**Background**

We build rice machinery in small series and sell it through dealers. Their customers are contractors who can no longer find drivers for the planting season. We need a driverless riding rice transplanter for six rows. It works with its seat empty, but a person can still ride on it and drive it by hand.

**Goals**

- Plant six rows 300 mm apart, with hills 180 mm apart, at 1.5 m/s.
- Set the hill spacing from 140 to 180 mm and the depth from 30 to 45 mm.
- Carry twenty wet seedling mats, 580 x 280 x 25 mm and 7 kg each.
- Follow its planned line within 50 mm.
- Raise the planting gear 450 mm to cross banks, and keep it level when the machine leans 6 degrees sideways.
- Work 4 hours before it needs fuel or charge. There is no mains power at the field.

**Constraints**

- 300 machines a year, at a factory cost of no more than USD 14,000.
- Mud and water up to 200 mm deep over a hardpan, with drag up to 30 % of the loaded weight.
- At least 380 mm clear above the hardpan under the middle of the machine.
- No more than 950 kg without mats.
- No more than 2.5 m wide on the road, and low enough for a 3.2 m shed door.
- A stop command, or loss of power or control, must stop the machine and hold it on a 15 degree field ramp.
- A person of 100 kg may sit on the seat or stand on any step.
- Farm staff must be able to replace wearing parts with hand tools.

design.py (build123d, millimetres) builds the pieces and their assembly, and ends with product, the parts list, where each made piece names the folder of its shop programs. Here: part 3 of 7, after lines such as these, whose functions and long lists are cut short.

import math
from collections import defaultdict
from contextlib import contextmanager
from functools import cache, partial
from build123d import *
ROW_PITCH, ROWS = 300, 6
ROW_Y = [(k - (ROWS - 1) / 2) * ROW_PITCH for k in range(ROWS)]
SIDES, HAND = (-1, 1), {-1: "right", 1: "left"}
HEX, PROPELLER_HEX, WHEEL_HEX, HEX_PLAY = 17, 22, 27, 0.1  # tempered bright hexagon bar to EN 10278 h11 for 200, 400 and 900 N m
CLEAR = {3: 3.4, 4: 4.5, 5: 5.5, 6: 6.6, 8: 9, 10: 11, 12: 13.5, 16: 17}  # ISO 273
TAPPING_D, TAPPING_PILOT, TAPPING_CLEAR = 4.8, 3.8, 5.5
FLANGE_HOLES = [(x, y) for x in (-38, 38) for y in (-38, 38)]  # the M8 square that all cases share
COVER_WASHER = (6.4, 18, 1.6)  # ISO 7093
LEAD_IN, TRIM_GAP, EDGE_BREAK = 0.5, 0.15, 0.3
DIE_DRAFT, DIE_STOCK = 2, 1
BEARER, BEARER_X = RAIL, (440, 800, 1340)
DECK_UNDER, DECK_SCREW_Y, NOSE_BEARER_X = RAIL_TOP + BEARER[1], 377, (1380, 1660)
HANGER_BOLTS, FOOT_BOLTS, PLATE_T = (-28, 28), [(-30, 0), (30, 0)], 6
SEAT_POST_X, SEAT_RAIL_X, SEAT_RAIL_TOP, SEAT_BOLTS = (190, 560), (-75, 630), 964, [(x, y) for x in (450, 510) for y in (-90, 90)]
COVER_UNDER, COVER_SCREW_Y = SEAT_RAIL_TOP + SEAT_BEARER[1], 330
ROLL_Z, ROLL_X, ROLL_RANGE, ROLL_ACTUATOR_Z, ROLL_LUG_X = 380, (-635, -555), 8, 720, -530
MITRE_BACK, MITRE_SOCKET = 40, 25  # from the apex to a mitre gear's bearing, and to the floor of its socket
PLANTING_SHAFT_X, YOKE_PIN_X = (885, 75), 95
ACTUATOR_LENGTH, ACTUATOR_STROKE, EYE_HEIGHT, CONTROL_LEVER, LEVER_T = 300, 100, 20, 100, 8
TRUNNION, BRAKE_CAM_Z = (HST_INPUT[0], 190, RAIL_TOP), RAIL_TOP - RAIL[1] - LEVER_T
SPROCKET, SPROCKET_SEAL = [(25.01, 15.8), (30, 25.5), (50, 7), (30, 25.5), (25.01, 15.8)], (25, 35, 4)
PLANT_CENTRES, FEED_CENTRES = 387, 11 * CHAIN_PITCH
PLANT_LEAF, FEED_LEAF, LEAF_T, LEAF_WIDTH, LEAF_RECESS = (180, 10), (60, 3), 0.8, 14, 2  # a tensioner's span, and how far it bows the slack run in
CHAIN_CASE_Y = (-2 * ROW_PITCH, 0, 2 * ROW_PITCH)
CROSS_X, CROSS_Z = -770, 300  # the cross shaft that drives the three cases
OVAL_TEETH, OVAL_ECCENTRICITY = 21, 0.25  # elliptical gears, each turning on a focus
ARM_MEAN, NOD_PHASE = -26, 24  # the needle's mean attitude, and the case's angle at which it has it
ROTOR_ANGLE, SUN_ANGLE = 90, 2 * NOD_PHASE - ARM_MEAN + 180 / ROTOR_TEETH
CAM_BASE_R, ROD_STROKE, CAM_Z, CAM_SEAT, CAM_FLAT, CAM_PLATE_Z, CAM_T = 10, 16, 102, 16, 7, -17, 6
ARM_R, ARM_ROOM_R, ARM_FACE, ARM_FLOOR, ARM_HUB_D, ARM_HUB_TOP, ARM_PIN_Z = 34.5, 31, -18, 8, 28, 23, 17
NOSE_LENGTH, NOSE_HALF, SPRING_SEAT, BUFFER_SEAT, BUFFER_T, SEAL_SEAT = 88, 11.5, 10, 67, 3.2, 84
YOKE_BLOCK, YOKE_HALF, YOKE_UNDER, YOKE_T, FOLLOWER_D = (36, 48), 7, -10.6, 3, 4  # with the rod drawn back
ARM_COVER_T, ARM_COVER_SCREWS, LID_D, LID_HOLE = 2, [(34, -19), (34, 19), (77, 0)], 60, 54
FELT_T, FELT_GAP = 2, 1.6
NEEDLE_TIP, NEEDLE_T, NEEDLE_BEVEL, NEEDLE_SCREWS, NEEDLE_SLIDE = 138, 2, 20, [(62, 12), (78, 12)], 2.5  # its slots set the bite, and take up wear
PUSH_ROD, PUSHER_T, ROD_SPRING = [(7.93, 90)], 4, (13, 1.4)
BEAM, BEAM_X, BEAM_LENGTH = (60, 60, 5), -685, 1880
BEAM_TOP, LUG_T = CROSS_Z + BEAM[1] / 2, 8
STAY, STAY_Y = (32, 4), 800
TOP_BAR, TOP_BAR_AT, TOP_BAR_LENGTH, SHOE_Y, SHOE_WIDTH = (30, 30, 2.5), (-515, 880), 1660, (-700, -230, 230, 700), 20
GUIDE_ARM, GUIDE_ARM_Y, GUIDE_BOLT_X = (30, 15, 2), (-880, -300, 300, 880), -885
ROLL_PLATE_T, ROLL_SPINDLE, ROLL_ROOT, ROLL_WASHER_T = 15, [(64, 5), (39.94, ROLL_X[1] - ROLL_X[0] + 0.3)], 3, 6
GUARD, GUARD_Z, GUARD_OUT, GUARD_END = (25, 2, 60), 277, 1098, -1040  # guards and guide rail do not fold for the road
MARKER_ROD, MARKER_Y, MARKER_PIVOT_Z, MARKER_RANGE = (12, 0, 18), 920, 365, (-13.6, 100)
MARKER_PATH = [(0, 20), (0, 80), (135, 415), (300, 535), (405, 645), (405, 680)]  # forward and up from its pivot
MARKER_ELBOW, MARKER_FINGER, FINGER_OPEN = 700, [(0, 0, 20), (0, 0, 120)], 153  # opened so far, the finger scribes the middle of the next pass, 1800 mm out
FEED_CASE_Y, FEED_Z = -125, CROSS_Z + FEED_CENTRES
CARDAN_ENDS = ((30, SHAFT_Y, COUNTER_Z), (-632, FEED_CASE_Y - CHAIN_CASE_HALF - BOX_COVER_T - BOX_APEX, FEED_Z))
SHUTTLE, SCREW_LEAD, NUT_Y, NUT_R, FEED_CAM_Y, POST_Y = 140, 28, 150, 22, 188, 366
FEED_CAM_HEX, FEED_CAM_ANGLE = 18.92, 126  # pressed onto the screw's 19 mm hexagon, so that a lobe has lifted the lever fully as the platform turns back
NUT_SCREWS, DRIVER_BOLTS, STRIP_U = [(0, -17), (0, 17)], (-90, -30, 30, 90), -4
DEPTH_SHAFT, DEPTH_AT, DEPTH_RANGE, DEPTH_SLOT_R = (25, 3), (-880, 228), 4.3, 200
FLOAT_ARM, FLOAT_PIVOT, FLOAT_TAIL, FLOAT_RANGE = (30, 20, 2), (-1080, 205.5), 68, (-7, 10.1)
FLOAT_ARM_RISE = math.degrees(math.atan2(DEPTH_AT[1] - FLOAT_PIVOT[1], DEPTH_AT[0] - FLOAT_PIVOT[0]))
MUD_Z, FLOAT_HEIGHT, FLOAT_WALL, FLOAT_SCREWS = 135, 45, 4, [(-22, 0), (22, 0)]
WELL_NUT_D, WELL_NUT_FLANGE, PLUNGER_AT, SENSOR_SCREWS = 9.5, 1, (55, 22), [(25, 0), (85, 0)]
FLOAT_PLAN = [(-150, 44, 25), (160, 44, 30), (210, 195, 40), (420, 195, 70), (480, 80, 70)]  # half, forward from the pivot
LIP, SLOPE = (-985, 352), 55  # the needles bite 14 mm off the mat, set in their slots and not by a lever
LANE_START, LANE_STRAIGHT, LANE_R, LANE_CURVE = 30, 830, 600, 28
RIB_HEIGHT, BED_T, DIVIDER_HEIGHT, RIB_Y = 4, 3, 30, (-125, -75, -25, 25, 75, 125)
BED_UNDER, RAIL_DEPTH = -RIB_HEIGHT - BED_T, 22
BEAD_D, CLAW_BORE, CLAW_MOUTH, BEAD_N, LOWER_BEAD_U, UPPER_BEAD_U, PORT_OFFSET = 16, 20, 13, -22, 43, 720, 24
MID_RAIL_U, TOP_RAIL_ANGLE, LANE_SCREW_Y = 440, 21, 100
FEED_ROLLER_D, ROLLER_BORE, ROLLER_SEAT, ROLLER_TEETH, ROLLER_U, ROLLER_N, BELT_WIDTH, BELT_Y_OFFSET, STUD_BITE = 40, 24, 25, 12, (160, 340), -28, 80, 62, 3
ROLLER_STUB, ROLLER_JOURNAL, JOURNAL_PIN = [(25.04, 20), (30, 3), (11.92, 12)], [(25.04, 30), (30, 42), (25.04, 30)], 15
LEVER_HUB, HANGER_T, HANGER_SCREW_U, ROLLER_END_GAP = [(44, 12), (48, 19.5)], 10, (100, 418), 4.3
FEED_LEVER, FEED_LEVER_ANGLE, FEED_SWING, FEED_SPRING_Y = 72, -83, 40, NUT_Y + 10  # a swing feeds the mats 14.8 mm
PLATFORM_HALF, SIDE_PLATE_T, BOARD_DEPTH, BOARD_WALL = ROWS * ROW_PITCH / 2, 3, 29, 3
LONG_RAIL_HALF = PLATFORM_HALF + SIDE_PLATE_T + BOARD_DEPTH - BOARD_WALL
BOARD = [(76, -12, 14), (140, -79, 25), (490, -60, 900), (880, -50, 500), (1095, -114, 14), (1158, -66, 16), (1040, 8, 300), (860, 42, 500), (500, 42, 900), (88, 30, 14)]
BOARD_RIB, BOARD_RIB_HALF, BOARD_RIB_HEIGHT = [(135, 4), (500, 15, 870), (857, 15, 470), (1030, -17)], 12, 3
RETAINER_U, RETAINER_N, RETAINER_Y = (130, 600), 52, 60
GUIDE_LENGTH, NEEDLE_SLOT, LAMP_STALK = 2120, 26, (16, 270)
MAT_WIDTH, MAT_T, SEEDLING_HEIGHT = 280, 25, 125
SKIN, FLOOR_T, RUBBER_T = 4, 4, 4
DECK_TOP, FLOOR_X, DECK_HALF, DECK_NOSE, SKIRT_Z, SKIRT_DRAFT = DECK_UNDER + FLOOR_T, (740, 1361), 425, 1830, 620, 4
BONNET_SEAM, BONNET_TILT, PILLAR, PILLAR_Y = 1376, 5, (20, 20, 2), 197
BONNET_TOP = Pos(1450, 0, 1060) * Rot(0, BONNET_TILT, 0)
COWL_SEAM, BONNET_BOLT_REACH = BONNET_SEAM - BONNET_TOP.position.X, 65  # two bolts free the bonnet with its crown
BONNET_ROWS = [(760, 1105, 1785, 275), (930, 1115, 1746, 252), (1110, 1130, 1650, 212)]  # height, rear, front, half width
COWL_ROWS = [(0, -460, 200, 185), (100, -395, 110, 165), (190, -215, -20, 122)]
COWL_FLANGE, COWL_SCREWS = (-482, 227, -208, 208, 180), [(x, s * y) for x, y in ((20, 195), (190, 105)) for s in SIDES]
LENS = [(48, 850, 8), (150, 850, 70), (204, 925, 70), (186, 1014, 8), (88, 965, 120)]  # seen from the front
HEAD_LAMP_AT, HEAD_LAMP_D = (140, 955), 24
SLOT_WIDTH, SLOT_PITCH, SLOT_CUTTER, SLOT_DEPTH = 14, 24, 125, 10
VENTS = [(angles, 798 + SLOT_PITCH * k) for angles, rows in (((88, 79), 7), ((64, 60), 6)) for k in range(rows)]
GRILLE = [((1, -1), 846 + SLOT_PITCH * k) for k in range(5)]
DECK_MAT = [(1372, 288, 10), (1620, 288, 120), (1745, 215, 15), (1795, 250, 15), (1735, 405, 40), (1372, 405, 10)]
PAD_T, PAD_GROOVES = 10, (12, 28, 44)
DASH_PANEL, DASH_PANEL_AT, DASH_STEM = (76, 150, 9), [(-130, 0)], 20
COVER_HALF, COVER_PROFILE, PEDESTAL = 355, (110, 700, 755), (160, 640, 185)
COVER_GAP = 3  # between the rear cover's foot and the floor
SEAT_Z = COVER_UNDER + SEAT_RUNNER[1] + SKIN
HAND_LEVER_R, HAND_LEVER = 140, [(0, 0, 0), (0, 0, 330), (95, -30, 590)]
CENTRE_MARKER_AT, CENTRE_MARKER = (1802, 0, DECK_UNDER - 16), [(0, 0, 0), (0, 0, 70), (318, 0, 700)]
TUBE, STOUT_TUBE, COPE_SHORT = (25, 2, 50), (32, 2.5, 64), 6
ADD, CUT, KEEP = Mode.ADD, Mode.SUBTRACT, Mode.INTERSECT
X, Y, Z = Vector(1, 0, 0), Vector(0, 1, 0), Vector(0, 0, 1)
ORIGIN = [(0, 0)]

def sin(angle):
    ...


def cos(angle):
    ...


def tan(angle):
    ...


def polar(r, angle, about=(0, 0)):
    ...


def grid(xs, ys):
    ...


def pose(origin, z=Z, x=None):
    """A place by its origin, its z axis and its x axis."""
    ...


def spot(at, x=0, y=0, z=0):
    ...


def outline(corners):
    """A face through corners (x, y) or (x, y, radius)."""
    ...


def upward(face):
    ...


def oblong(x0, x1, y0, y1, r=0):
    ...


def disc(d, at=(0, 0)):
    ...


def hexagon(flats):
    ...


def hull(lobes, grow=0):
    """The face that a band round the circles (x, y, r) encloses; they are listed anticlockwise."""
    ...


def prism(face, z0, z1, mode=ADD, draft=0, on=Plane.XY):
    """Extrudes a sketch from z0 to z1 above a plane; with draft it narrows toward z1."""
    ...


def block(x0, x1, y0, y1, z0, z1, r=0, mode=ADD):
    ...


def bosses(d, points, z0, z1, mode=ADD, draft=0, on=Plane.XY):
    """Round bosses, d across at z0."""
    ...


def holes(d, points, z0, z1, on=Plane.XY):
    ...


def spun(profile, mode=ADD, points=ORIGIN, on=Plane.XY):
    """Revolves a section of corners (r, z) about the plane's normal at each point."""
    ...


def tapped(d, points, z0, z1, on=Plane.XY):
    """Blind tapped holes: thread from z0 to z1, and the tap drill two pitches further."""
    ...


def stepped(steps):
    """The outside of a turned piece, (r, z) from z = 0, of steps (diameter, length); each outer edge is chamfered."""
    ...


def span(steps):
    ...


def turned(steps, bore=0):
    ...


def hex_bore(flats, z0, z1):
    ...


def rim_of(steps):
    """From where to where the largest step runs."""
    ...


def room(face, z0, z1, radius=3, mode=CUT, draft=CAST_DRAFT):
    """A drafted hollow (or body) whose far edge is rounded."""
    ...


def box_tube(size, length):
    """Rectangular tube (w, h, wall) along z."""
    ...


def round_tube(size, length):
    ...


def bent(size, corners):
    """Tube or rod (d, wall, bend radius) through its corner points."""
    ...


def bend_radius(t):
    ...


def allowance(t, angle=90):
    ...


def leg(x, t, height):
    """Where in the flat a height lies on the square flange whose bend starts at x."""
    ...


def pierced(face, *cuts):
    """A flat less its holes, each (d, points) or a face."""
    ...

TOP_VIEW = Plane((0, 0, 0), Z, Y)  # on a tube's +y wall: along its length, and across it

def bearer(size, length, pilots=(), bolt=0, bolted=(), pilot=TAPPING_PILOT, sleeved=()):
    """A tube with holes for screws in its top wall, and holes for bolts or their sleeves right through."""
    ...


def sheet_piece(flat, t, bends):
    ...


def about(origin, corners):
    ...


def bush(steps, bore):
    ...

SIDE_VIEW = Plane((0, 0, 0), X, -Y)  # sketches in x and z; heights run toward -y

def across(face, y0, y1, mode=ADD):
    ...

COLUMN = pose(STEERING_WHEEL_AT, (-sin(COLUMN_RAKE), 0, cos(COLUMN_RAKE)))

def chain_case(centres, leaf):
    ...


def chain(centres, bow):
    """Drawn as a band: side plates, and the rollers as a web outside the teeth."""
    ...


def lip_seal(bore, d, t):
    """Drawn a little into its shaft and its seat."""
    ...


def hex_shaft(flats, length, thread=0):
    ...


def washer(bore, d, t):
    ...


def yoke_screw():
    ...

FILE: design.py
@cache
def make_rod_yoke():
    """Passes the arm shaft in a slot, and its nose rides on the back of the cam plate; it does a rocker's work."""
    nose = -CAM_BASE_R - ROD_STROKE - FOLLOWER_D / 2
    with BuildPart() as p:
        prism(joined(hull([(nose, 0, FOLLOWER_D / 2 + 0.4), (-ROD_STROKE, -1, 8), (0, -1, 8), (0, 1, 8), (-ROD_STROKE, 1, 8)]), oblong(0, YOKE_BLOCK[1], -YOKE_HALF, YOKE_HALF, 2)), YOKE_UNDER, YOKE_UNDER + YOKE_T)
        block(*YOKE_BLOCK, -YOKE_HALF, YOKE_HALF, YOKE_UNDER, YOKE_HALF, 2)
        bosses(FOLLOWER_D, [(nose, 0)], YOKE_UNDER, CAM_PLATE_Z + 0.5)
        prism(hull([(-ROD_STROKE - 0.5, 0, 6.1), (0.5, 0, 6.1)]), YOKE_UNDER, 0, CUT)
        holes(8, ORIGIN, *YOKE_BLOCK, Plane.YZ)
        holes(CLEAR[4], yoke_screw(), YOKE_UNDER, YOKE_HALF)
    return p.part


def arm_casting(stock=0):
    """A round chamber for the cam, and a pocket in the nose for the yoke. The hub stands into the chamber, with two cheeks for the spring."""
    grow, mouth = stock * tan(DIE_DRAFT), ARM_FACE - stock
    with BuildPart() as p:
        bosses(2 * (ARM_R + grow), ORIGIN, mouth, 11.5, draft=DIE_DRAFT)
        fillet(p.edges().group_by(Axis.Z)[-1], 3)
        bosses(ARM_HUB_D, ORIGIN, 11.5, ARM_HUB_TOP, draft=DIE_DRAFT)
        prism(oblong(20, NOSE_LENGTH + grow, -NOSE_HALF - 1.7, NOSE_HALF + 1.7, 3), mouth, 17, draft=DIE_DRAFT)
        prism(oblong(22, 40 + grow, -25 - grow, 25 + grow, 6), mouth, ARM_FACE + 10, draft=DIE_DRAFT)
        bosses(2 * (ARM_ROOM_R + grow), ORIGIN, mouth, ARM_FLOOR, CUT, DIE_DRAFT)
        prism(oblong(20, BUFFER_SEAT - mouth * tan(DIE_DRAFT), -YOKE_HALF - 1.3 - grow, YOKE_HALF + 1.3 + grow, 2), mouth, ARM_FLOOR, CUT, DIE_DRAFT)
        prism(symmetric([(-11, 11, 9), (18, 11, 1.5), (18, 6.8, 1.5), (SPRING_SEAT + 0.05, 6.8)]), ARM_FLOOR, -YOKE_HALF, draft=DIE_DRAFT)
    return p.part


@cache
def make_planting_arm():
    with BuildPart() as p:
        add(arm_casting())
        for s in SIDES:
            block(NEEDLE_SCREWS[0][0] - 12, NOSE_LENGTH + 1, s * NOSE_HALF, s * 20, ARM_FACE, 20, mode=CUT)
        holes(12, ORIGIN, -YOKE_HALF, ARM_HUB_TOP)
        holes(8, ORIGIN, BUFFER_SEAT - 1, SEAL_SEAT, Plane.YZ)
        holes(12, ORIGIN, SEAL_SEAT, NOSE_LENGTH, Plane.YZ)
        holes(4, NEEDLE_SCREWS + [(0, ARM_PIN_Z)], -15, 15, Plane.XZ)
        holes(4, ARM_COVER_SCREWS[:2], ARM_FACE, ARM_FACE + 10)
        tapped(4, ARM_COVER_SCREWS[2:], ARM_FACE, ARM_FACE + 9.5)
    return p.part


@cache
def make_arm_cover():
    plan = joined(disc(2 * ARM_R), oblong(22, 40, -25, 25, 6), oblong(20, NOSE_LENGTH, -NOSE_HALF, NOSE_HALF, 3))
    return slab_of(pierced(plan, (LID_HOLE, ORIGIN), (CLEAR[4], ARM_COVER_SCREWS)), ARM_COVER_T)


@cache
def make_needle():
    with BuildPart() as p:
        prism(outline([(53, -7, 2), (NEEDLE_TIP - 25, -7), (NEEDLE_TIP, -6), (NEEDLE_TIP, -4.5), (NEEDLE_TIP - 45, -3, 2), (NEEDLE_TIP - 45, 3, 2), (NEEDLE_TIP, 4.5), (NEEDLE_TIP, 6),
                       (NEEDLE_TIP - 25, 7), (96, 7, 8), (85, 18, 4), (53, 18, 2)]), 0, NEEDLE_T)
        for x, y in NEEDLE_SCREWS:
            prism(hull([(x + s * NEEDLE_SLIDE, y, CLEAR[4] / 2) for s in SIDES]), 0, NEEDLE_T, CUT)
        across(outline([(NEEDLE_TIP, 0), (NEEDLE_TIP, NEEDLE_T), (NEEDLE_TIP - NEEDLE_T / tan(NEEDLE_BEVEL), NEEDLE_T)]), -8, 8, CUT)
    return p.part


@cache
def make_rod_seal():
    return washer(7.7, 12.3, 3)


@cache
def make_felt_ring():
    return washer(LID_HOLE, LID_D, FELT_T)


def rod_start():
    return NEEDLE_TIP - ROD_STROKE - span(PUSH_ROD)


@cache
def make_push_rod():
    with BuildPart() as p:
        turned(PUSH_ROD)
        holes(4, [(0, yoke_screw()[0][0] - rod_start())], -5, 5, Plane.XZ)
    return p.part


@cache
def make_pusher():
    with BuildPart() as p:
        block(-7, NOSE_HALF - 0.4, -7, 7, 0, PUSHER_T, 2)
        holes(8, ORIGIN, 0, PUSHER_T)
    return p.part


def arm_attitude(case_angle):
    """The elliptical gears nod the arm about its mean attitude, once a turn."""
    a, e = case_angle - NOD_PHASE, OVAL_ECCENTRICITY
    return ARM_MEAN + 2 * math.degrees(math.atan2(e * sin(a), 1 + e * cos(a)))


def rod_out(case_angle):
    return 0 if case_angle == ROTOR_ANGLE else ROD_STROKE


def rod_spring(case_angle):
    with BuildPart() as p:
        round_tube(ROD_SPRING, YOKE_BLOCK[0] + rod_out(case_angle) - SPRING_SEAT)
    return p.part


@cache
def make_upper_rod_spring():
    return rod_spring(ROTOR_ANGLE)


@cache
def make_lower_rod_spring():
    return rod_spring(ROTOR_ANGLE + 180)


@cache
def make_rod_buffer():
    return washer(8.2, 12, BUFFER_T)


# ======== Planting unit's frame
PLATFORM = pose((LIP[0], 0, LIP[1]), -Y, (cos(SLOPE), 0, sin(SLOPE)))  # x is u, y is n, z runs to the right


def on_slope(x, z):
    """u and n of a point in the side view."""
    return ((x - LIP[0]) * cos(SLOPE) + (z - LIP[1]) * sin(SLOPE), (z - LIP[1]) * cos(SLOPE) - (x - LIP[0]) * sin(SLOPE))


@cache
def make_planting_beam():
    return bearer(BEAM, BEAM_LENGTH)


@cache
def make_top_bar():
    return bearer(TOP_BAR, TOP_BAR_LENGTH, bolt=6, bolted=[TOP_BAR_LENGTH / 2 + y for y in (*SHOE_Y, 120)])


@cache
def make_guide_arm():
    return bearer(GUIDE_ARM, 275, bolt=6, bolted=[50])


def stay_line():
    return Vector(TOP_BAR_AT[0] - BEAM_X, 0, TOP_BAR_AT[1] - TOP_BAR[1] / 2 - BEAM_TOP)


@cache
def make_stay():
    length, lean = stay_line().length, stay_line().get_angle(Z)
    with BuildPart() as p:
        bosses(STAY[0], ORIGIN, -20, length + 20)
        holes(STAY[0] - 2 * STAY[1], ORIGIN, -20, length + 20)
        across(outline([(x, z + x * tan(lean)) for x, z in ((-30, 0), (30, 0), (30, length), (-30, length))]), -30, 30, KEEP)
    return p.part


@cache
def make_case_lug():
    reach = BEAM_X - BEAM[0] / 2 - CROSS_X
    with BuildPart() as p:
        block(-50, reach, -50, 50, 0, LUG_T, 10)
        holes(30, ORIGIN, 0, LUG_T)
        holes(8, FLANGE_HOLES, 0, LUG_T)
    return p.part


@cache
def make_shaft_hanger():
    """In x and z about the depth shaft: the left one carries the feed screw's end, the right one is the depth lever's gate."""
    back = BEAM_X - BEAM[0] / 2
    with BuildPart() as p:
        prism(outline(about(DEPTH_AT, [(-905, 206, 16), (-850, 206, 16), (back, 270), (back, 400, 20), (-748, 465, 20), (-795, 465, 20), (-840, 320, 30), (-905, 255, 16)])), 0, LUG_T)
        holes(DEPTH_SHAFT[0] + 0.5, ORIGIN, 0, LUG_T)
        holes(30, about(DEPTH_AT, [(CROSS_X, CROSS_Z)]), 0, LUG_T)
        holes(14, about(DEPTH_AT, [(CROSS_X, FEED_Z)]), 0, LUG_T)
        prism(hull([(*polar(DEPTH_SLOT_R + 0.3, SLOPE + s * DEPTH_RANGE), 4.4) for s in SIDES]), 0, LUG_T, CUT)
    return p.part


@cache
def make_roll_plate():
    with BuildPart() as p:
        prism(outline([(-90, CROSS_Z - ROLL_Z - 22, 6), (90, CROSS_Z - ROLL_Z - 22, 6), (90, -50, 10), (36, 42, 20), (-36, 42, 20), (-90, -50, 10)]), 0, ROLL_PLATE_T)
    return p.part


def roll_spindle_section():
    points = stepped(ROLL_SPINDLE)
    return [*points[:4], (*points[4], ROLL_ROOT), *points[5:]]


@cache
def make_roll_spindle():
    length = span(ROLL_SPINDLE)
    with BuildPart() as p:
        spun([*roll_spindle_section(), (0, length), (0, 0)])
        tapped(12, ORIGIN, length, length - 30)
    return p.part


@cache
def make_roll_washer():
    return washer(CLEAR[12], 56, ROLL_WASHER_T)


@cache
def make_roll_lug():
    with BuildPart() as p:
        prism(outline([(-15, -15, 10), (15, -15, 10), (45, TOP_BAR_AT[1] + 8 - ROLL_ACTUATOR_Z, 4), (-45, TOP_BAR_AT[1] + 8 - ROLL_ACTUATOR_Z, 4)]), 0, LEVER_T)
        holes(8, ORIGIN, 0, LEVER_T)
    return p.part


def tube_piece(size, corners):
    with BuildPart() as p:
        bent(size, corners)
    return p.part


def side_guard_path():
    return GUARD, [(0, -380), (0, 0), (GUARD_END - BEAM_X - (BEAM[0] + GUARD[0]) / 2, 0)]


@cache
def make_side_guard():
    return tube_piece(*side_guard_path())


def end_plug(d, wall):
    """Its ribs are drawn as they lie, pressed to the bore."""
    r = d / 2 - wall + 0.04
    with BuildPart() as p:
        spun([(0, -12), (r - 1, -12), (r, -10), (r, 0), (d / 2, 0), (d / 2, 4, 3), (0, 4)])
    return p.part


@cache
def make_tube_plug():
    return end_plug(*TUBE[:2])


@cache
def make_shaft_plug():
    return end_plug(*DEPTH_SHAFT)


@cache
def make_beam_plug():
    """Its ribs are drawn as they lie, pressed to the bore."""
    half, wall = BEAM[0] / 2, BEAM[2]
    grip = half - wall + 0.04
    with BuildPart() as p:
        block(-half, half, -half, half, 0, 3, 1.5 * wall)
        fillet(p.edges().group_by(Axis.Z)[-1], 2)
        block(-grip, grip, -grip, grip, -15, 0, 0.5 * wall + 0.04)
        chamfer(p.edges().group_by(Axis.Z)[0], 1)
        block(2 - grip, grip - 2, 2 - grip, grip - 2, -15, 0, 1, CUT)
    return p.part


@cache
def make_marker_plate():
    with BuildPart() as p:
        prism(outline([(-16, -16, 12), (35, -16), (35, 16), (-16, 16, 12)]), 0, PLATE_T)
        holes(8.3, ORIGIN, 0, PLATE_T)
    return p.part


def line_marker_path():
    return MARKER_ROD, MARKER_PATH


@cache
def make_line_marker():
    return tube_piece(*line_marker_path())


@cache
def make_marker_finger():
    with BuildPart() as p:
        bosses(MARKER_ROD[0], ORIGIN, MARKER_FINGER[0][2], MARKER_FINGER[1][2])
    return p.part


@cache
def make_marker_rest():
    """Outward and up from the marker's pivot; the edge of the marker's eye lies on it."""
    top = lambda y: (y, -16 / sin(MARKER_RANGE[1]) + y / tan(MARKER_RANGE[1]))
    return slab_of(outline([(-12, BEAM_TOP - MARKER_PIVOT_Z), (20, BEAM_TOP - MARKER_PIVOT_Z), (32, -29), top(32), top(14), (-12, -26)]), PLATE_T)


@cache
def make_marker_tip():
    with BuildPart() as p:
        spun([(5.8, 0), (9, 0), (13, 60), (12, 140), (5, 150), (0, 150), (0, 30), (5.8, 30)])
    return p.part


# ======== Planting shaft and feed
def fork():
    """A yoke about its cross, with ears on x and its hub toward +z."""
    prism(hull([(0, 0, 11), (0, 34, 11)]), -28, 28, on=Plane.YZ)
    block(-20, 20, -12, 12, -12, 34, mode=CUT)
    holes(12.1, ORIGIN, -28, 28, Plane.YZ)


@cache
def make_cardan_cross():
    with BuildPart() as p:
        for plane in (Plane.YZ, Plane.XZ):
            bosses(12, ORIGIN, -27, 27, on=plane)
            bosses(15, ORIGIN, -19.9, 19.9, on=plane)
        block(-10, 10, -10, 10, -9, 9, 2)
    return p.part


@cache
def make_front_yoke():
    with BuildPart() as p:
        fork()
        bosses(32, ORIGIN, 38, 84)
        hex_bore(HEX, 45, 84)
        holes(6, [(0, YOKE_PIN_X - CARDAN_ENDS[0][0])], -HEX, HEX, Plane.XZ)
    return p.part


@cache
def make_rear_yoke():
    reach = CARDAN_ENDS[1][0] - CROSS_X
    with BuildPart() as p:
        fork()
        bosses(28, ORIGIN, 38, reach - MITRE_BACK - 13)
        prism(hexagon(HEX + HEX_PLAY + 0.08), 40, reach - MITRE_SOCKET - 1)
    return p.part


@cache
def make_cardan_tube():
    with BuildPart() as p:
        fork()
        bosses(32, ORIGIN, 38, 520)
        hex_bore(22, 150, 520)
    return p.part


@cache
def make_cardan_bar():
    with BuildPart() as p:
        fork()
        prism(hexagon(22), 38, 400)
    return p.part


@cache
def make_feed_case_half():
    return chain_case(FEED_CENTRES, FEED_LEAF)


@cache
def make_feed_chain():
    return chain(FEED_CENTRES, FEED_LEAF[1])


@cache
def make_cross_shaft():
    return hex_shaft(HEX, 2 * CHAIN_CASE_Y[2] + span(SPROCKET), 8)


@cache
def make_feed_screw():
    """Along z from the middle of its stroke."""
    shoulder = FEED_CASE_Y + span(SPROCKET) / 2 - NUT_Y
    with BuildPart() as p:
        bosses(25, ORIGIN, 3 - FEED_CAM_Y, FEED_CAM_Y - 3)
        prism(hexagon(19), shoulder, FEED_CAM_Y + 10)
        prism(hexagon(HEX), shoulder - 181, shoulder)
        bosses(11.92, ORIGIN, 0, POST_Y + 8 - NUT_Y)
    return p.part


@cache
def make_feed_cam():
    with BuildPart() as p:
        prism(hull([(0, 0, 20), (39, 0, 7)]), 0, PLATE_T)
        prism(Rot(0, 0, FEED_CAM_ANGLE - 90) * hexagon(FEED_CAM_HEX), 0, PLATE_T, CUT)
    return p.part

def driver_line():
    """The driver leaves the middle rail at a bend and passes under the nut: the bend's angle, and the run from it to the nut."""
    outer = PLATE_T + bend_radius(PLATE_T)
    u, n = on_slope(CROSS_X, FEED_Z)
    du, dn = MID_RAIL_U - 16 - u, BED_UNDER - RAIL_DEPTH - outer - n
    reach = math.hypot(du, dn)
    return math.degrees(math.atan2(dn, du) + math.asin((outer + NUT_R) / reach)), math.sqrt(reach ** 2 - (outer + NUT_R) ** 2)


def shuttle_driver_flat():
    angle, run = driver_line()
    nut, half = 16 + allowance(PLATE_T, angle) + run, DRIVER_BOLTS[-1] + 12
    flat = symmetric([(-13, half, 5), (45, half, 10), (nut - 40, 25), (nut + 14, 25, 5)])
    return pierced(flat, (CLEAR[6], [(nut, y) for _, y in NUT_SCREWS] + grid([-STRIP_U], DRIVER_BOLTS))), PLATE_T, [(16, angle)]


@cache
def make_shuttle_driver():
    return sheet_piece(*shuttle_driver_flat())


@cache
def make_nut_strip():
    """Lies inside the middle rail, so that the driver's bolts clamp the rail's wall on steel."""
    return slab_of(pierced(oblong(-5.5, 5.5, DRIVER_BOLTS[0] - 12, DRIVER_BOLTS[-1] + 12, 2), (6, grid([0], DRIVER_BOLTS))), LEVER_T)


def nut_foot():
    """The nut's flat, in u and n about the screw."""
    angle = driver_line()[0]
    return pose((*polar(NUT_R, angle - 90), 0), (*polar(1, angle - 90), 0), (*polar(-1, angle), 0))


@cache
def make_feed_nut():
    pin_at = about(on_slope(CROSS_X, FEED_Z), [polar(FEED_LEVER, FEED_LEVER_ANGLE, (ROLLER_U[0], ROLLER_N))])[0]
    with BuildPart() as p:
        bosses(2 * NUT_R - 2, ORIGIN, -25, 25)
        prism(oblong(-14, 14, -25, 25), 0, -14, on=nut_foot())
        prism(hull([(-14, 0, 5), (*polar(10, FEED_LEVER_ANGLE - 90, pin_at), 5)][::-1]), 12, 25)  # the feed lever's rest
        holes(10, [pin_at], -25, 25)
        holes(25.1, ORIGIN, -25, 25)
        holes(6, NUT_SCREWS, 0, -8.5, nut_foot())
    return p.part


@cache
def make_flanged_bush():
    with BuildPart() as p:
        bosses(20, ORIGIN, 0, 1)
        bosses(14.02, ORIGIN, -7, 0)
        holes(12, ORIGIN, -7, 1)
    return p.part


# ======== Floats
def float_body(inset=0):
    """About the pivot; widest at half height, where the mould parts."""
    plan = outline([(x, -y, r) for x, y, r in FLOAT_PLAN] + FLOAT_PLAN[::-1])
    plan = upward(Face(plan.outer_wire().offset_2d(-inset))) if inset else plan
    mid, half = MUD_Z + FLOAT_HEIGHT / 2 - FLOAT_PIVOT[1], FLOAT_HEIGHT / 2 - inset
    with BuildPart() as p:
        for s in SIDES:
            prism(plan, mid, mid + s * half, draft=5)
        fillet(p.edges().group_by(Axis.Z)[0] + p.edges().group_by(Axis.Z)[-1], 12 - inset)
    return p.part


@cache
def make_float():
    top = MUD_Z + FLOAT_HEIGHT - FLOAT_PIVOT[1]
    with BuildPart() as p:
        add(float_body())
        add(float_body(FLOAT_WALL), mode=CUT)
        holes(WELL_NUT_D, FLOAT_SCREWS, top - 10, top)
    return p.part


@cache
def make_well_nut():
    """Its screw swells the rubber behind the wall, which holds it and seals the hole; drawn slack."""
    with BuildPart() as p:
        bosses(12.7, ORIGIN, 0, WELL_NUT_FLANGE)
        bosses(WELL_NUT_D + 0.3, ORIGIN, -14, 0)
        holes(5, ORIGIN, -14, WELL_NUT_FLANGE)
    return p.part


def float_bracket_flat():
    start, height = 16 - bend_radius(2), FLOAT_PIVOT[1] - MUD_Z - FLOAT_HEIGHT - WELL_NUT_FLANGE
    end, hole = leg(start, 2, height + 12), leg(start, 2, height)
    return pierced(oblong(-end, end, -32, 32, 10), (8.3, [(-hole, 0), (hole, 0)]), (CLEAR[5], [p[::-1] for p in FLOAT_SCREWS])), 2, [(start, 90), (-start, 90)]


@cache
def make_float_bracket():
    return sheet_piece(*float_bracket_flat())


@cache
def make_float_arm():
    """Rises to the depth shaft, under which the float lifts its nose; its tail stops the nose from dropping."""
    with BuildPart() as p:
        box_tube(FLOAT_ARM, FLOAT_TAIL + math.dist(DEPTH_AT, FLOAT_PIVOT) - DEPTH_SHAFT[0] / 2)
        holes(8.1, [(0, FLOAT_TAIL)], -20, 20, Plane.YZ)
        holes(TAPPING_PILOT, [(FLOAT_TAIL + x, y) for x, y in SENSOR_SCREWS], 0, 20, TOP_VIEW)
    return p.part


@cache
def make_depth_shaft():
    with BuildPart() as p:
        round_tube(DEPTH_SHAFT, 2 * CHAIN_CASE_Y[2] + 50)
    return p.part


@cache
def make_depth_lever():
    with BuildPart() as p:
        prism(hull([(0, 0, 22), (480, 0, 9)]), 0, LEVER_T)
        holes(DEPTH_SHAFT[0] + 0.2, ORIGIN, 0, LEVER_T)
        holes(8, [(DEPTH_SLOT_R, 0)], 0, LEVER_T)
    return p.part


@cache
def make_clamp_lever():
    with BuildPart() as p:
        spun([(0, -16), (4, -16), (4, 0), (9.5, 0), (9.5, 38, 3), (0, 38)])
        across(hull([(0, 27, 6), (75, 46, 5)]), -6, 6)
    return p.part


@cache
def make_pivot_screw():
    with BuildPart() as p:
        bosses(13, ORIGIN, 0, 5.5)
        bosses(8, ORIGIN, -36.5, 0)
        bosses(6, ORIGIN, -47, -36.5)
        prism(hexagon(4), 2, 5.5, CUT)
    return p.part


@cache
def make_float_sensor():
    """On top of the middle float's arm, forward from the pivot."""
    x, y = PLUNGER_AT
    with BuildPart() as p:
        block(x - 40, x + 40, -10, 10, 0, 4, 4)
        block(x - 20, x + 20, -13, y + 10, 0, 28, 5)
        holes(TAPPING_CLEAR, SENSOR_SCREWS, 0, 4)
        holes(6.1, [PLUNGER_AT], 0, 4)
        holes(10.1, [PLUNGER_AT], 4, 26)
    return p.part


@cache
def make_sensor_plunger():
    tip = (MUD_Z + FLOAT_HEIGHT - FLOAT_PIVOT[1]) / cos(FLOAT_ARM_RISE) - (PLUNGER_AT[0] - 0.6) * tan(FLOAT_ARM_RISE) - FLOAT_ARM[1] / 2
    with BuildPart() as p:
        spun([(0, tip), (3, tip, 2.5), (3, 12), (5, 12), (5, 15), (0, 15)])
    return p.part


@cache
def make_tilt_sensor():
    with BuildPart() as p:
        block(-50, -10, -13, 13, 0, 16, 5)
        block(-12, 9, -10, 10, 0, 4, 4)
        holes(CLEAR[6], ORIGIN, 0, 4)
    return p.part


# ======== Seedling platform: sections are drawn in u and n
def joined(*faces):
    return upward(Sketch(faces[0].fuse(*faces[1:]).faces()).clean().faces()[0])


def guide_rail_section():
    foot = BEAM_TOP + GUIDE_ARM[1]
    u, sole = LOWER_BEAD_U, [on_slope(x, foot + z) for x, z in ((-938, 0), (-870, 0), (-870, 4), (-905, 4))]
    body = outline([(-3, 20), (-3, BED_UNDER), (24, BED_UNDER), (24, -39), *sole, (u + 3, -42), (u + 3, BEAD_N), (u - 3, BEAD_N), (u - 3, -37), (28, -37), (28, -RIB_HEIGHT), (0, -RIB_HEIGHT), (0, 20)])
    return pierced(joined(body, disc(BEAD_D, (u, BEAD_N))), (9, [(u, BEAD_N)]), outline([(28, -41, 1), (42.5, -41, 1), (40, -60, 1)]))


@cache
def make_guide_rail():
    u, n = on_slope(GUIDE_BOLT_X, BEAM_TOP + GUIDE_ARM[1])
    with BuildPart() as p:
        prism(guide_rail_section(), 0, GUIDE_LENGTH)
        for y in ROW_Y:
            middle = GUIDE_LENGTH / 2 + y
            across(oblong(-20, 21, middle - NEEDLE_SLOT / 2, middle + NEEDLE_SLOT / 2, 5.5), -10, 25, CUT)
        holes(CLEAR[6], grid([GUIDE_LENGTH / 2 + y for y in GUIDE_ARM_Y], [0]), 0, 4, pose((u, n, 0), (sin(SLOPE), cos(SLOPE), 0), Z))
    return p.part


def rail_section(u=0):
    """A hollow bar under the bed, with a screw port on its upslope side wall."""
    low, mid = BED_UNDER - RAIL_DEPTH, BED_UNDER - RAIL_DEPTH / 2
    shell = pierced(oblong(u - 13, u + 13, low, BED_UNDER, 1), oblong(u - 10.5, u + 10.5, low + 2.5, BED_UNDER - 2.5, 1))
    return pierced(joined(shell, oblong(u + 3, u + 11, mid - 4.2, mid + 4.2, 0.4)), (TAPPING_PILOT, [(u + 7, mid)]))


def slide_rail_section():
    """The same bar with a claw that wraps the bead."""
    claw = pierced(disc(CLAW_BORE + 6, (0, BEAD_N)), (CLAW_BORE, [(0, BEAD_N)]), oblong(-CLAW_MOUTH / 2, CLAW_MOUTH / 2, BEAD_N - 20, BEAD_N))
    return joined(claw, rail_section(PORT_OFFSET))


def liner_section():
    """Lines the lower claw; its lips lie in the claw's mouth, and the side plates hold its ends."""
    return pierced(joined(disc(CLAW_BORE), oblong(-CLAW_MOUTH / 2, CLAW_MOUTH / 2, -11, 0)), (BEAD_D + 0.5, ORIGIN), oblong(-4.5, 4.5, -20, 0))


@cache
def make_slide_liner():
    return slab_of(liner_section(), 2 * PLATFORM_HALF)


def lane_screws():
    return [y + s * LANE_SCREW_Y for y in ROW_Y for s in SIDES]


def platform_rail(section, half, u, above, below=(), d=TAPPING_PILOT):
    with BuildPart() as p:
        prism(section, 0, 2 * half)
        if above:
            holes(TAPPING_PILOT, grid([half - y for y in above], [u]), BED_UNDER - 4, BED_UNDER, TOP_VIEW)
        if below:
            holes(d, grid([half - y for y in below], [u]), BED_UNDER - RAIL_DEPTH, BED_UNDER - RAIL_DEPTH + 4, TOP_VIEW)
    return p.part


@cache
def make_lower_slide_rail():
    return platform_rail(slide_rail_section(), PLATFORM_HALF, PORT_OFFSET, lane_screws(), [FEED_SPRING_Y])


@cache
def make_upper_slide_rail():
    return platform_rail(slide_rail_section(), LONG_RAIL_HALF, PORT_OFFSET, lane_screws())


@cache
def make_platform_rail():
    return platform_rail(rail_section(), LONG_RAIL_HALF, STRIP_U, (), [NUT_Y + y for y in DRIVER_BOLTS], CLEAR[6])


def shoe_section():
    """In x and z about the middle of the top bar's upper face."""
    bead = spot(PLATFORM, UPPER_BEAD_U, BEAD_N)
    centre = (bead.X - TOP_BAR_AT[0], bead.Z - TOP_BAR_AT[1] - TOP_BAR[1] / 2)
    knee = polar(17, SLOPE - 90, centre)
    return joined(outline([(-28, 0), (15, 0), (15, 8), (-12, 8), polar(3, SLOPE, knee), polar(3, SLOPE, centre), polar(-3, SLOPE, centre), polar(-3, SLOPE, knee)]), disc(CLAW_BORE - 0.8, centre))


@cache
def make_slide_shoe():
    with BuildPart() as p:
        prism(shoe_section(), 0, SHOE_WIDTH)
        holes(CLEAR[6], [(SHOE_WIDTH / 2, 0)], 0, 8, TOP_VIEW)
    return p.part


def on_curve(n, angle):
    return polar(LANE_R + n, 90 - angle, (LANE_STRAIGHT, -LANE_R))


def along_lane(section, start, curve):
    """Runs a section in y and n up the lane; here x is u and z is n."""
    straight = Solid.extrude(Plane.YZ.offset(start) * section, X * (LANE_STRAIGHT - start))
    add([straight, Solid.revolve(Plane.YZ.offset(LANE_STRAIGHT) * section, curve, Axis((LANE_STRAIGHT, 0, -LANE_R), Y))])


def lane_moulding():
    half, bed = ROW_PITCH / 2 - 0.2, -RIB_HEIGHT
    ribs = [c for y in RIB_Y for c in ((y - 1.1, bed), (y - 0.9, 0), (y + 0.9, 0), (y + 1.1, bed))]
    wall = [(half - 3.4, bed), (half - 2.8, DIVIDER_HEIGHT), (half - 0.7, DIVIDER_HEIGHT), (half, BED_UNDER)]
    end = on_curve(BED_UNDER, LANE_CURVE - 1)
    with BuildPart() as p:
        along_lane(outline(ribs + wall + [(-y, n) for y, n in wall[::-1]]), LANE_START - 1, LANE_CURVE)
        across(outline([(LANE_START - 3, -157), (end[0] + 2, end[1] - 100), (end[0] - 3, end[1] + 150), (LANE_START + 1, 43)]), -ROW_PITCH, ROW_PITCH, KEEP)
        prism(oblong(ROLLER_U[0] - 30, ROLLER_U[1] + 30, -108, 108, 8), 1, BED_UNDER - 1, CUT, 3)
    return p.part


@cache
def make_lane():
    with BuildPart() as p:
        add(lane_moulding())
        holes(TAPPING_CLEAR, grid([u + PORT_OFFSET for u in (LOWER_BEAD_U, UPPER_BEAD_U)], [-LANE_SCREW_Y, LANE_SCREW_Y]) + grid(HANGER_SCREW_U, [hanger_y()]), BED_UNDER, 0)
    return p.part


def board_rib(side, inset):
    """A section of the raised rib along the board's upper edge; its flanks slope at 45 degrees."""
    start, *_, end = short([corner[:2] for corner in BOARD_RIB], inset, inset)
    line = [(start.X, start.Y, 10 - inset), *BOARD_RIB[1:-1], (end.X, end.Y, 10 - inset)]
    return outline([(u, -side * (n + s * (BOARD_RIB_HALF - inset)), r) for s in SIDES for u, n, r in line[::s]])


def board_body(side, inset=0, below=0):
    plan = outline([(u, -side * n, r) for u, n, r in BOARD])
    grow = below * tan(4) - inset
    with BuildPart() as p:
        room(upward(Face(plan.outer_wire().offset_2d(grow))) if grow else plan, -below, BOARD_DEPTH - inset, 9 - inset, ADD, 4)
        loft([Pos(0, 0, BOARD_DEPTH - inset + z) * board_rib(side, inset * tan(22.5) + z) for z in (-0.5, BOARD_RIB_HEIGHT)], ruled=True)
    return p.part


def board_screws(side):
    port = BED_UNDER - RAIL_DEPTH / 2
    top = polar(7, -TOP_RAIL_ANGLE, on_curve(port - 0.15, TOP_RAIL_ANGLE))
    return [(u, -side * n) for u, n in ((MID_RAIL_U + 7, port), (UPPER_BEAD_U + PORT_OFFSET + 7, port), top)]


def side_board(side):
    with BuildPart() as p:
        add(board_body(side, below=-TRIM_GAP))
        add(board_body(side, BOARD_WALL), mode=CUT)
        holes(TAPPING_CLEAR, board_screws(side), 0, BOARD_DEPTH)
    return p.part


@cache
def make_right_side_board():
    return side_board(-1)


@cache
def make_left_side_board():
    return side_board(1)


@cache
def make_side_plate():
    (low, high), top = RETAINER_U, RETAINER_N + 14
    with BuildPart() as p:
        prism(outline([(LOWER_BEAD_U - 6, 0, 2), (LOWER_BEAD_U - 6, BEAD_N + 8.6, 2), (60, BEAD_N + 8.6, 3), (60, -30, 4), (130, -42, 20), (470, -42, 20), (high + 45, 20, 10), (high + 45, top, 8), (high - 14, top, 8), (high - 40, 25, 20), (low + 40, 25, 20), (low + 14, top, 8), (low - 14, top, 8), (60, 0)]), 0, SIDE_PLATE_T)
        block(MID_RAIL_U - 13.2, MID_RAIL_U + 13.2, BED_UNDER - RAIL_DEPTH - 0.2, BED_UNDER + 0.2, 0, SIDE_PLATE_T, 1, CUT)
        holes(14, grid(ROLLER_U, [ROLLER_N]), 0, SIDE_PLATE_T)
        holes(CLEAR[6], grid(RETAINER_U, [RETAINER_N]), 0, SIDE_PLATE_T)
        holes(TAPPING_CLEAR, [(LOWER_BEAD_U + PORT_OFFSET + 7, BED_UNDER - RAIL_DEPTH / 2)], 0, SIDE_PLATE_T)
    return p.part


def roller_section():
    """Extruded pulley stock, whose grooves take the teeth inside the belts."""
    r = FEED_ROLLER_D / 2
    groove = outline([(r - 3, -2.7), (r + 1, -3.6), (r + 1, 3.6), (r - 3, 2.7)])
    return pierced(disc(FEED_ROLLER_D), (ROLLER_BORE, ORIGIN), *[Rot(0, 0, 360 * k / ROLLER_TEETH) * groove for k in range(ROLLER_TEETH)])


def roller(side):
    """From the journal outward."""
    length, seat = PLATFORM_HALF - ROLLER_END_GAP - side * NUT_Y - ROLLER_JOURNAL[1][1] / 2, ROLLER_JOURNAL[0][1] + 2
    with BuildPart() as p:
        prism(roller_section(), 0, length)
        for start in (0, length - seat):
            holes(ROLLER_SEAT, ORIGIN, start, start + seat)
        holes(5, [(0, JOURNAL_PIN)], -FEED_ROLLER_D, FEED_ROLLER_D, Plane.YZ)
    return p.part


@cache
def make_feed_roller():
    return roller(-1)


@cache
def make_short_feed_roller():
    return roller(1)


@cache
def make_roller_journal():
    """Joins a roller's two lengths; it is hard and ground for the roller clutch and the hanger."""
    with BuildPart() as p:
        turned(ROLLER_JOURNAL)
        holes(5, [(0, z + s * JOURNAL_PIN) for s, z in zip(SIDES, rim_of(ROLLER_JOURNAL))], -FEED_ROLLER_D, FEED_ROLLER_D, Plane.YZ)
    return p.part


def hanger_y():
    """From the middle of its lane."""
    return (HANGER_T - ROLLER_JOURNAL[1][1]) / 2 + 0.2


@cache
def make_roller_hanger():
    """The rollers' middle bearing, between the lower and the middle rail."""
    low, high = LOWER_BEAD_U + PORT_OFFSET + 13.2, MID_RAIL_U - 13.2
    with BuildPart() as p:
        prism(outline([(low, BED_UNDER), (low, -28), (ROLLER_U[0] - 20, -53, 20), (ROLLER_U[1] + 10, -53, 20), (high, -24), (high, BED_UNDER)]), 0, HANGER_T)
        holes(ROLLER_JOURNAL[1][0] + 0.3, grid(ROLLER_U, [ROLLER_N]), 0, HANGER_T)
        holes(TAPPING_PILOT, grid([HANGER_T / 2], HANGER_SCREW_U), BED_UNDER, -53, TOP_VIEW)
    return p.part


@cache
def make_roller_stub():
    with BuildPart() as p:
        turned(ROLLER_STUB)
    return p.part


def stud_places():
    return range(10, ROLLER_U[1] - ROLLER_U[0], 20)


@cache
def make_feed_belt():
    """Its studs stand above the lane's ribs; the teeth inside it aren't drawn."""
    r, tip = FEED_ROLLER_D / 2, STUD_BITE - ROLLER_N
    lobes = [(0, 0, r), (ROLLER_U[1] - ROLLER_U[0], 0, r)]
    with BuildPart() as p:
        prism(pierced(hull(lobes, 3), hull(lobes, 0.03)), -BELT_WIDTH / 2, BELT_WIDTH / 2)
        add([prism(outline([(x - 3, s * (r + 2)), (x + 3, s * (r + 2)), (x + 1, s * tip), (x - 1, s * tip)]), 4 - BELT_WIDTH / 2, BELT_WIDTH / 2 - 4, Mode.PRIVATE) for x in stud_places() for s in SIDES])
    return p.part


@cache
def make_freewheel():
    return washer(ROLLER_JOURNAL[1][0] - 0.09, 37.03, 20)


@cache
def make_lever_hub():
    return bush(LEVER_HUB, 37)


@cache
def make_hub_seal():
    return lip_seal(30, 37, 4)


def feed_spring_ends():
    """Under its hole in the lower rail, and the middle of the feed lever's pin."""
    return Vector(LOWER_BEAD_U + PORT_OFFSET + 1.3, BED_UNDER - RAIL_DEPTH - 4), Vector(polar(FEED_LEVER, FEED_LEVER_ANGLE, (ROLLER_U[0], ROLLER_N)))


@cache
def make_feed_spring():
    hook, eye = feed_spring_ends()
    along, end = (eye - hook).normalized(), (eye - hook).length - 5.5
    with BuildPart() as p:
        bosses(10, ORIGIN, 18, end, on=pose(hook, along))
        holes(8, ORIGIN, 18, end, pose(hook, along))
        bosses(1, [(at.X, at.Y) for at in (hook + along * 18.2, hook + along * (end - 0.2))], -4.5, 4.5)
        bent((0.9, 0, 1), [hook + (5, 7.5), hook + (0, 7.5), hook, hook + along * 18.2])
        with Locations(eye):
            Torus(5.5, 0.45)
    return p.part


@cache
def make_feed_lever():
    with BuildPart() as p:
        prism(hull([(0, 0, 27.5), (FEED_LEVER, 0, 9.5)]), 0, PLATE_T)
        holes(LEVER_HUB[0][0] + 0.1, ORIGIN, 0, PLATE_T)
        holes(10, [(FEED_LEVER, 0)], 0, PLATE_T)
    return p.part


@cache
def make_retainer_bar():
    with BuildPart() as p:
        bosses(14, ORIGIN, 0, 2 * PLATFORM_HALF)
        tapped(6, ORIGIN, 0, 15)
        tapped(6, ORIGIN, 2 * PLATFORM_HALF, 2 * PLATFORM_HALF - 15)
    return p.part


def mat_retainer_path():
    return (6, 0, 15), [(60, -RETAINER_Y), (RETAINER_U[1] + 22, -RETAINER_Y), (RETAINER_U[1] + 22, RETAINER_Y), (60, RETAINER_Y)]


@cache
def make_mat_retainer():
    return tube_piece(*mat_retainer_path())


@cache
def make_seedling_mats():
    """One lane's load: the root mat, and the leaves as jagged rows between the retainer's rods."""
    place = lambda s, n: (s, n) if s <= LANE_STRAIGHT else on_curve(n, math.degrees((s - LANE_STRAIGHT) / LANE_R))
    rows = [(-134, -102), (-98, -66), (-54, -20), (-17, 17), (20, 54), (66, 98), (102, 134)]
    with BuildPart() as p:
        along_lane(oblong(-MAT_WIDTH / 2, MAT_WIDTH / 2, 0.04, MAT_T), LANE_START + 4, 22)
        add([prism(oblong(u - 2, u + 2, -MAT_WIDTH / 2, MAT_WIDTH / 2), 0, STUD_BITE + 0.1, Mode.PRIVATE) for x in stud_places() for u in [ROLLER_U[0] + x]], mode=CUT)  # the studs' dents
        leaves = []
        for k, (y0, y1) in enumerate(rows):
            for start, end, tufts in ((44, RETAINER_U[0] - 9, 3), (RETAINER_U[0] + 9, RETAINER_U[1] - 9, 15), (RETAINER_U[1] + 28, 1050, 14)):
                steps = [start + (end - start) * i / (2 * tufts) for i in range(2 * tufts + 1)]
                crest = [place(s, SEEDLING_HEIGHT - (7 * i + 11 * k) % 17 - 28 * (1 - i % 2)) for i, s in enumerate(steps)]
                leaves.append(prism(outline([place(s, MAT_T - 8) for s in (end, *[s for s in steps[-3:0:-3] if s > LANE_STRAIGHT], start)] + crest), -y0, -y1, Mode.PRIVATE, on=SIDE_VIEW))
        add(leaves)
    return p.part


@cache
def make_lamp_stalk():
    with BuildPart() as p:
        bosses(LAMP_STALK[0], ORIGIN, 0, LAMP_STALK[1])
        tapped(8, ORIGIN, LAMP_STALK[1], LAMP_STALK[1] - 20)
    return p.part


@cache
def make_work_lamp():
    with BuildPart() as p:
        block(-72, 72, -30, 30, 15, 97, 8)
        fillet(p.edges().group_by(Axis.Z)[-1], 6)
        bosses(26, ORIGIN, 0, 15)
        stud(16)
    return p.part


# ======== Formed covers
def on_skin(rows, fullness, z, angle):
    """A point of the smooth surface through three rows; its plan is a superellipse."""
    _, rear, front, half = (sum(row[i] * math.prod((z - other[0]) / (row[0] - other[0]) for other in rows if other is not row) for row in rows) for i in range(4))
    r = (abs(cos(angle)) ** fullness + abs(sin(angle)) ** fullness) ** (-1 / fullness)
    return Vector((front + rear) / 2 + (front - rear) / 2 * r * cos(angle), half * r * sin(angle), z)


def skin(rows, fullness, low, high, inset=0):
    """The body inside that surface; inset moves the surface inward."""
    point = partial(on_skin, rows, fullness)

    def moved(z, angle):
        at = z
        for _ in range(4):
            out = (point(at, angle + 0.1) - point(at, angle - 0.1)).cross(point(at + 0.1, angle) - point(at - 0.1, angle)).normalized()
            at = z + out.Z * inset
        p = point(at, angle) - out * inset
        return Vector(p.X, p.Y, z)

    rings = [[moved(low + (high - low) * i / 4, 180 + 15 * k) for k in range(24)] for i in range(5)]
    return Solid.make_loft([Wire([Edge.make_spline(ring, periodic=True, parameters=list(range(25)))]) for ring in rings])


def crowned(body, radius):
    return body.fillet(radius, body.faces().filter_by(GeomType.PLANE).sort_by(Axis.Z)[-1].edges())


def hollow(outer, inner):
    """The shell between two bodies that stand on one plane."""
    (foot, *outside), (mouth, *inside) = (body.faces().sort_by(Axis.Z) for body in (outer, inner))
    return Solid(Shell([*outside, *inside, Face(foot.outer_wire(), [mouth.outer_wire()])]))


@cache
def bonnet_body(inset=0, low=DECK_TOP + TRIM_GAP):
    body = skin(BONNET_ROWS, 3.5, low, 1130, inset)
    return crowned(body.split(Plane(BONNET_TOP).offset(-inset), Keep.BOTTOM).solid(), 10 - inset)


def column_slot(height, cover):
    """Where the raked column passes a cover, with room for the motor's cable."""
    x = (cover.inverse() * COLUMN * Pos(0, 0, height)).position.X
    return oblong(x - 30, x + 48, -24, 24, 20)


def bonnet_shell(x0, x1):
    with BuildPart() as p:
        add(hollow(bonnet_body(), bonnet_body(SKIN)))
        block(x0, x1, -400, 400, 700, 1200, mode=KEEP)
    return p.part


def vent_slots():
    """For each louvre, the two ends of the disc cutter's path and the way out."""
    slots = []
    for s in SIDES:
        for angles, z in VENTS + GRILLE * (s > 0):
            a, b = (on_skin(BONNET_ROWS, 3.5, z, s * angle) for angle in angles)
            out = Z.cross(b - a).normalized() * s
            slots.append(([end + out * (SLOT_CUTTER / 2 - SLOT_DEPTH) for end in (a, b)], out))
    return slots


def slit(slots):
    add([prism(hull([(end.X, end.Y, SLOT_CUTTER / 2) for end in ends]), ends[0].Z, ends[0].Z + SLOT_WIDTH, Mode.PRIVATE) for ends, _ in slots], mode=CUT)


@cache
def make_bonnet():
    with BuildPart() as p:
        add(bonnet_shell(BONNET_SEAM + 1, 1900))
        slit(vent_slots())
        holes(HEAD_LAMP_D, [(s * HEAD_LAMP_AT[0], HEAD_LAMP_AT[1]) for s in SIDES], 1600, 1900, Plane.YZ)
        holes(CLEAR[6], COWL_SCREWS + pillar_bolts(BONNET_BOLT_REACH), -6, 1, BONNET_TOP)
    return p.part


def pillar_x():
    return (BEARER_X[2] - spot(BONNET_TOP, z=-SKIN - PLATE_T).X) / cos(BONNET_TILT)


def pillar_bolts(ahead=0):
    return [(pillar_x() + ahead, s * PILLAR_Y) for s in SIDES]


@cache
def make_column_cover():
    with BuildPart() as p:
        add(bonnet_shell(1000, BONNET_SEAM - 1))
        prism(column_slot(-338, Pos()), 1072, 1100, CUT)
        holes(CLEAR[6], pillar_bolts(), -6, 1, BONNET_TOP)
        holes(DASH_STEM, DASH_PANEL_AT, -6, 1, BONNET_TOP)
    return p.part


@cache
def cowl_body(inset=0):
    return crowned(skin(COWL_ROWS, 3, 1 - inset, COWL_ROWS[2][0] - inset, inset), 24 - inset)


def cowl_shell(x0, x1):
    with BuildPart() as p:
        add(cowl_body())
        prism(oblong(*COWL_FLANGE), 0, SKIN)
        add(cowl_body(SKIN), mode=CUT)
        block(x0, x1, -300, 300, -10, 300, mode=KEEP)
    return p.part


@cache
def make_dash_cowl():
    with BuildPart() as p:
        add(cowl_shell(-600, COWL_SEAM - 1.5))
        prism(column_slot(-188, BONNET_TOP), 20, 250, CUT)
        holes(CLEAR[6], pillar_bolts(), 0, SKIN)
        holes(DASH_STEM, DASH_PANEL_AT, COWL_ROWS[2][0] - SKIN, COWL_ROWS[2][0])
    return p.part


@cache
def make_bonnet_crown():
    with BuildPart() as p:
        add(cowl_shell(COWL_SEAM + 1, 400))
        holes(CLEAR[6], COWL_SCREWS + pillar_bolts(BONNET_BOLT_REACH), 0, SKIN)
    return p.part


def lens(side):
    with BuildPart() as p:
        add(skin(BONNET_ROWS, 3.5, 830, 1060, -6))
        prism(outline([(side * y, z, r) for y, z, r in LENS]), 1550, 1900, KEEP, on=Plane.YZ)
        add(skin(BONNET_ROWS, 3.5, 820, 1070, -0.15), mode=CUT)
    return p.part


@cache
def make_right_lens():
    return lens(-1)


@cache
def make_left_lens():
    return lens(1)


def head_lamp(side):
    with BuildPart() as p:
        bosses(HEAD_LAMP_D + 0.5, [(side * HEAD_LAMP_AT[0], HEAD_LAMP_AT[1])], 1690, 1800, on=Plane.YZ)
        add(skin(BONNET_ROWS, 3.5, 860, 1060, 0.5), mode=KEEP)
    return p.part


@cache
def make_right_head_lamp():
    return head_lamp(-1)


@cache
def make_left_head_lamp():
    return head_lamp(1)


def post_length():
    return spot(BONNET_TOP, pillar_x(), 0, -SKIN - PLATE_T).Z - DECK_UNDER


@cache
def make_bonnet_post():
    with BuildPart() as p:
        box_tube(PILLAR, post_length() + 5)
        prism(oblong(-20, 20, -20, 20), 0, 20, CUT, on=Pos(0, 0, post_length()) * Rot(0, BONNET_TILT, 0))
    return p.part


@cache
def make_post_cap():
    return slab_of(pierced(oblong(-13, BONNET_BOLT_REACH + 13, -13, 13, 5), (6, [(0, 0), (BONNET_BOLT_REACH, 0)])), PLATE_T)


def deck_body(inset=0, low=SKIRT_Z):
    grow = (DECK_TOP - low) * tan(SKIRT_DRAFT) - inset
    half = [(FLOOR_X[1] - 40, DECK_HALF, 40), (1755, DECK_HALF, 70), (DECK_NOSE, 290, 150)]
    plan = outline([(x, -y, r) for x, y, r in half] + half[::-1])
    with BuildPart() as p:
        room(upward(Face(plan.outer_wire().offset_2d(grow))), low, DECK_TOP - inset, 16 - inset, ADD, SKIRT_DRAFT)
    return p.part


def engine_bay():
    half = [(FLOOR_X[1] - 30, 228, 10), (1600, 228, 30), (1732, 125, 30)]
    return outline([(x, -y, r) for x, y, r in half] + half[::-1])


def nose_slots():
    return [([Vector(DECK_NOSE + 3 + SLOT_CUTTER / 2 - SLOT_DEPTH, y + 24 * s, 716) for s in SIDES], X) for y in (-140, 0, 140)]


@cache
def make_front_deck():
    with BuildPart() as p:
        add(deck_body())
        add(deck_body(SKIN, SKIRT_Z - 20), mode=CUT)
        block(1200, FLOOR_X[1] + 1, -500, 500, 500, 800, mode=CUT)
        prism(engine_bay(), DECK_UNDER, DECK_TOP, CUT)
        slit(nose_slots())
        holes(CLEAR[6], deck_screws(NOSE_BEARER_X[0] + 30, NOSE_BEARER_X[1] - 30), DECK_UNDER, DECK_TOP)
        holes(CLEAR[8], [CENTRE_MARKER_AT[:2]], DECK_UNDER, DECK_TOP)
    return p.part


def deck_screws(*xs):
    return grid(xs, [s * DECK_SCREW_Y for s in SIDES])


@cache
def make_cover_washer():
    return washer(*COVER_WASHER)


@cache
def make_bumper_pad():
    with BuildPart() as p:
        prism(outline([(-240, 0, 4), (240, 0, 4), (210, 62, 20), (-210, 62, 20)]), 0, PAD_T, draft=5)
        for s in SIDES:
            for y in PAD_GROOVES:
                prism(oblong(s * 60, s * (224 - y / 2), y, y + 7, 3), PAD_T, PAD_T - 4, CUT, 10)
    return p.part


@cache
def make_deck_mat():
    """Beside the bonnet; turned over for the other side."""
    slots = [oblong(x - 4, x + 4, 300, 356, 3) for x in range(1395, 1730, 30)]
    bolt_heads = grid((NOSE_BEARER_X[0] + 30, NOSE_BEARER_X[1] - 30), [DECK_SCREW_Y])
    return slab_of(pierced(outline(DECK_MAT), *slots, (24, bolt_heads)), RUBBER_T)


@cache
def make_instrument_panel():
    x, y, t = DASH_PANEL
    with BuildPart() as p:
        room(oblong(-x / 2, x / 2, -y / 2, y / 2, 28), 0, t, 3, ADD, 5)
        for u, v in grid((-13, 13), (-8, 20, 48)):
            block(u - 9, u + 9, v - 11, v + 11, t - 1, t, 3, CUT)
        holes(40, [(0, -45)], t - 2, t)
        bosses(DASH_STEM - 1, ORIGIN, -20, 0)
    return p.part


def cover_body(inset=0, beyond=0):
    rear, brow, foot = COVER_PROFILE
    top, low = COVER_UNDER + SKIN - inset, DECK_TOP + COVER_GAP - beyond
    lean = (foot - brow) / (COVER_UNDER + SKIN - DECK_TOP)
    front = lambda z: foot - (z - DECK_TOP) * lean - inset * math.hypot(1, lean)
    with BuildPart() as p:
        across(outline([(rear - beyond, low), (front(low), low), (front(top), top, 45 - inset), (rear - beyond, top)]), -COVER_HALF - beyond, COVER_HALF + beyond)
        room(oblong(PEDESTAL[0] + inset, PEDESTAL[1] - inset, inset - PEDESTAL[2], PEDESTAL[2] - inset, 40 - inset), top, SEAT_Z - inset, 9 - inset, ADD, 5)
    return p.part


def cover_screws():
    return grid(SEAT_POST_X, [s * COVER_SCREW_Y for s in SIDES])


@cache
def make_rear_cover():
    with BuildPart() as p:
        add(cover_body())
        deck = p.faces().filter_by(Plane.XY).filter_by_position(Axis.Z, COVER_UNDER, COVER_UNDER + 2 * SKIN)[0]
        fillet(deck.inner_wires()[0].edges(), 2.2)  # at the pedestal's foot
        add(cover_body(SKIN, 20), mode=CUT)
        holes(TAPPING_CLEAR, cover_screws(), COVER_UNDER, SEAT_Z)
        holes(CLEAR[8], SEAT_BOLTS, COVER_UNDER, SEAT_Z)
    return p.part


def slab_of(flat, t):
    with BuildPart() as p:
        prism(flat, 0, t)
    return p.part


def symmetric(half):
    return outline([(x, -y, *r) for x, y, *r in half] + half[::-1])


def lever_slot(grow=0):
    return oblong(TRUNNION[0] - 70 - grow, TRUNNION[0] + 70 + grow, TRUNNION[1] + HAND_LEVER_R - 24 - grow, TRUNNION[1] + HAND_LEVER_R + 12 + grow, 12)
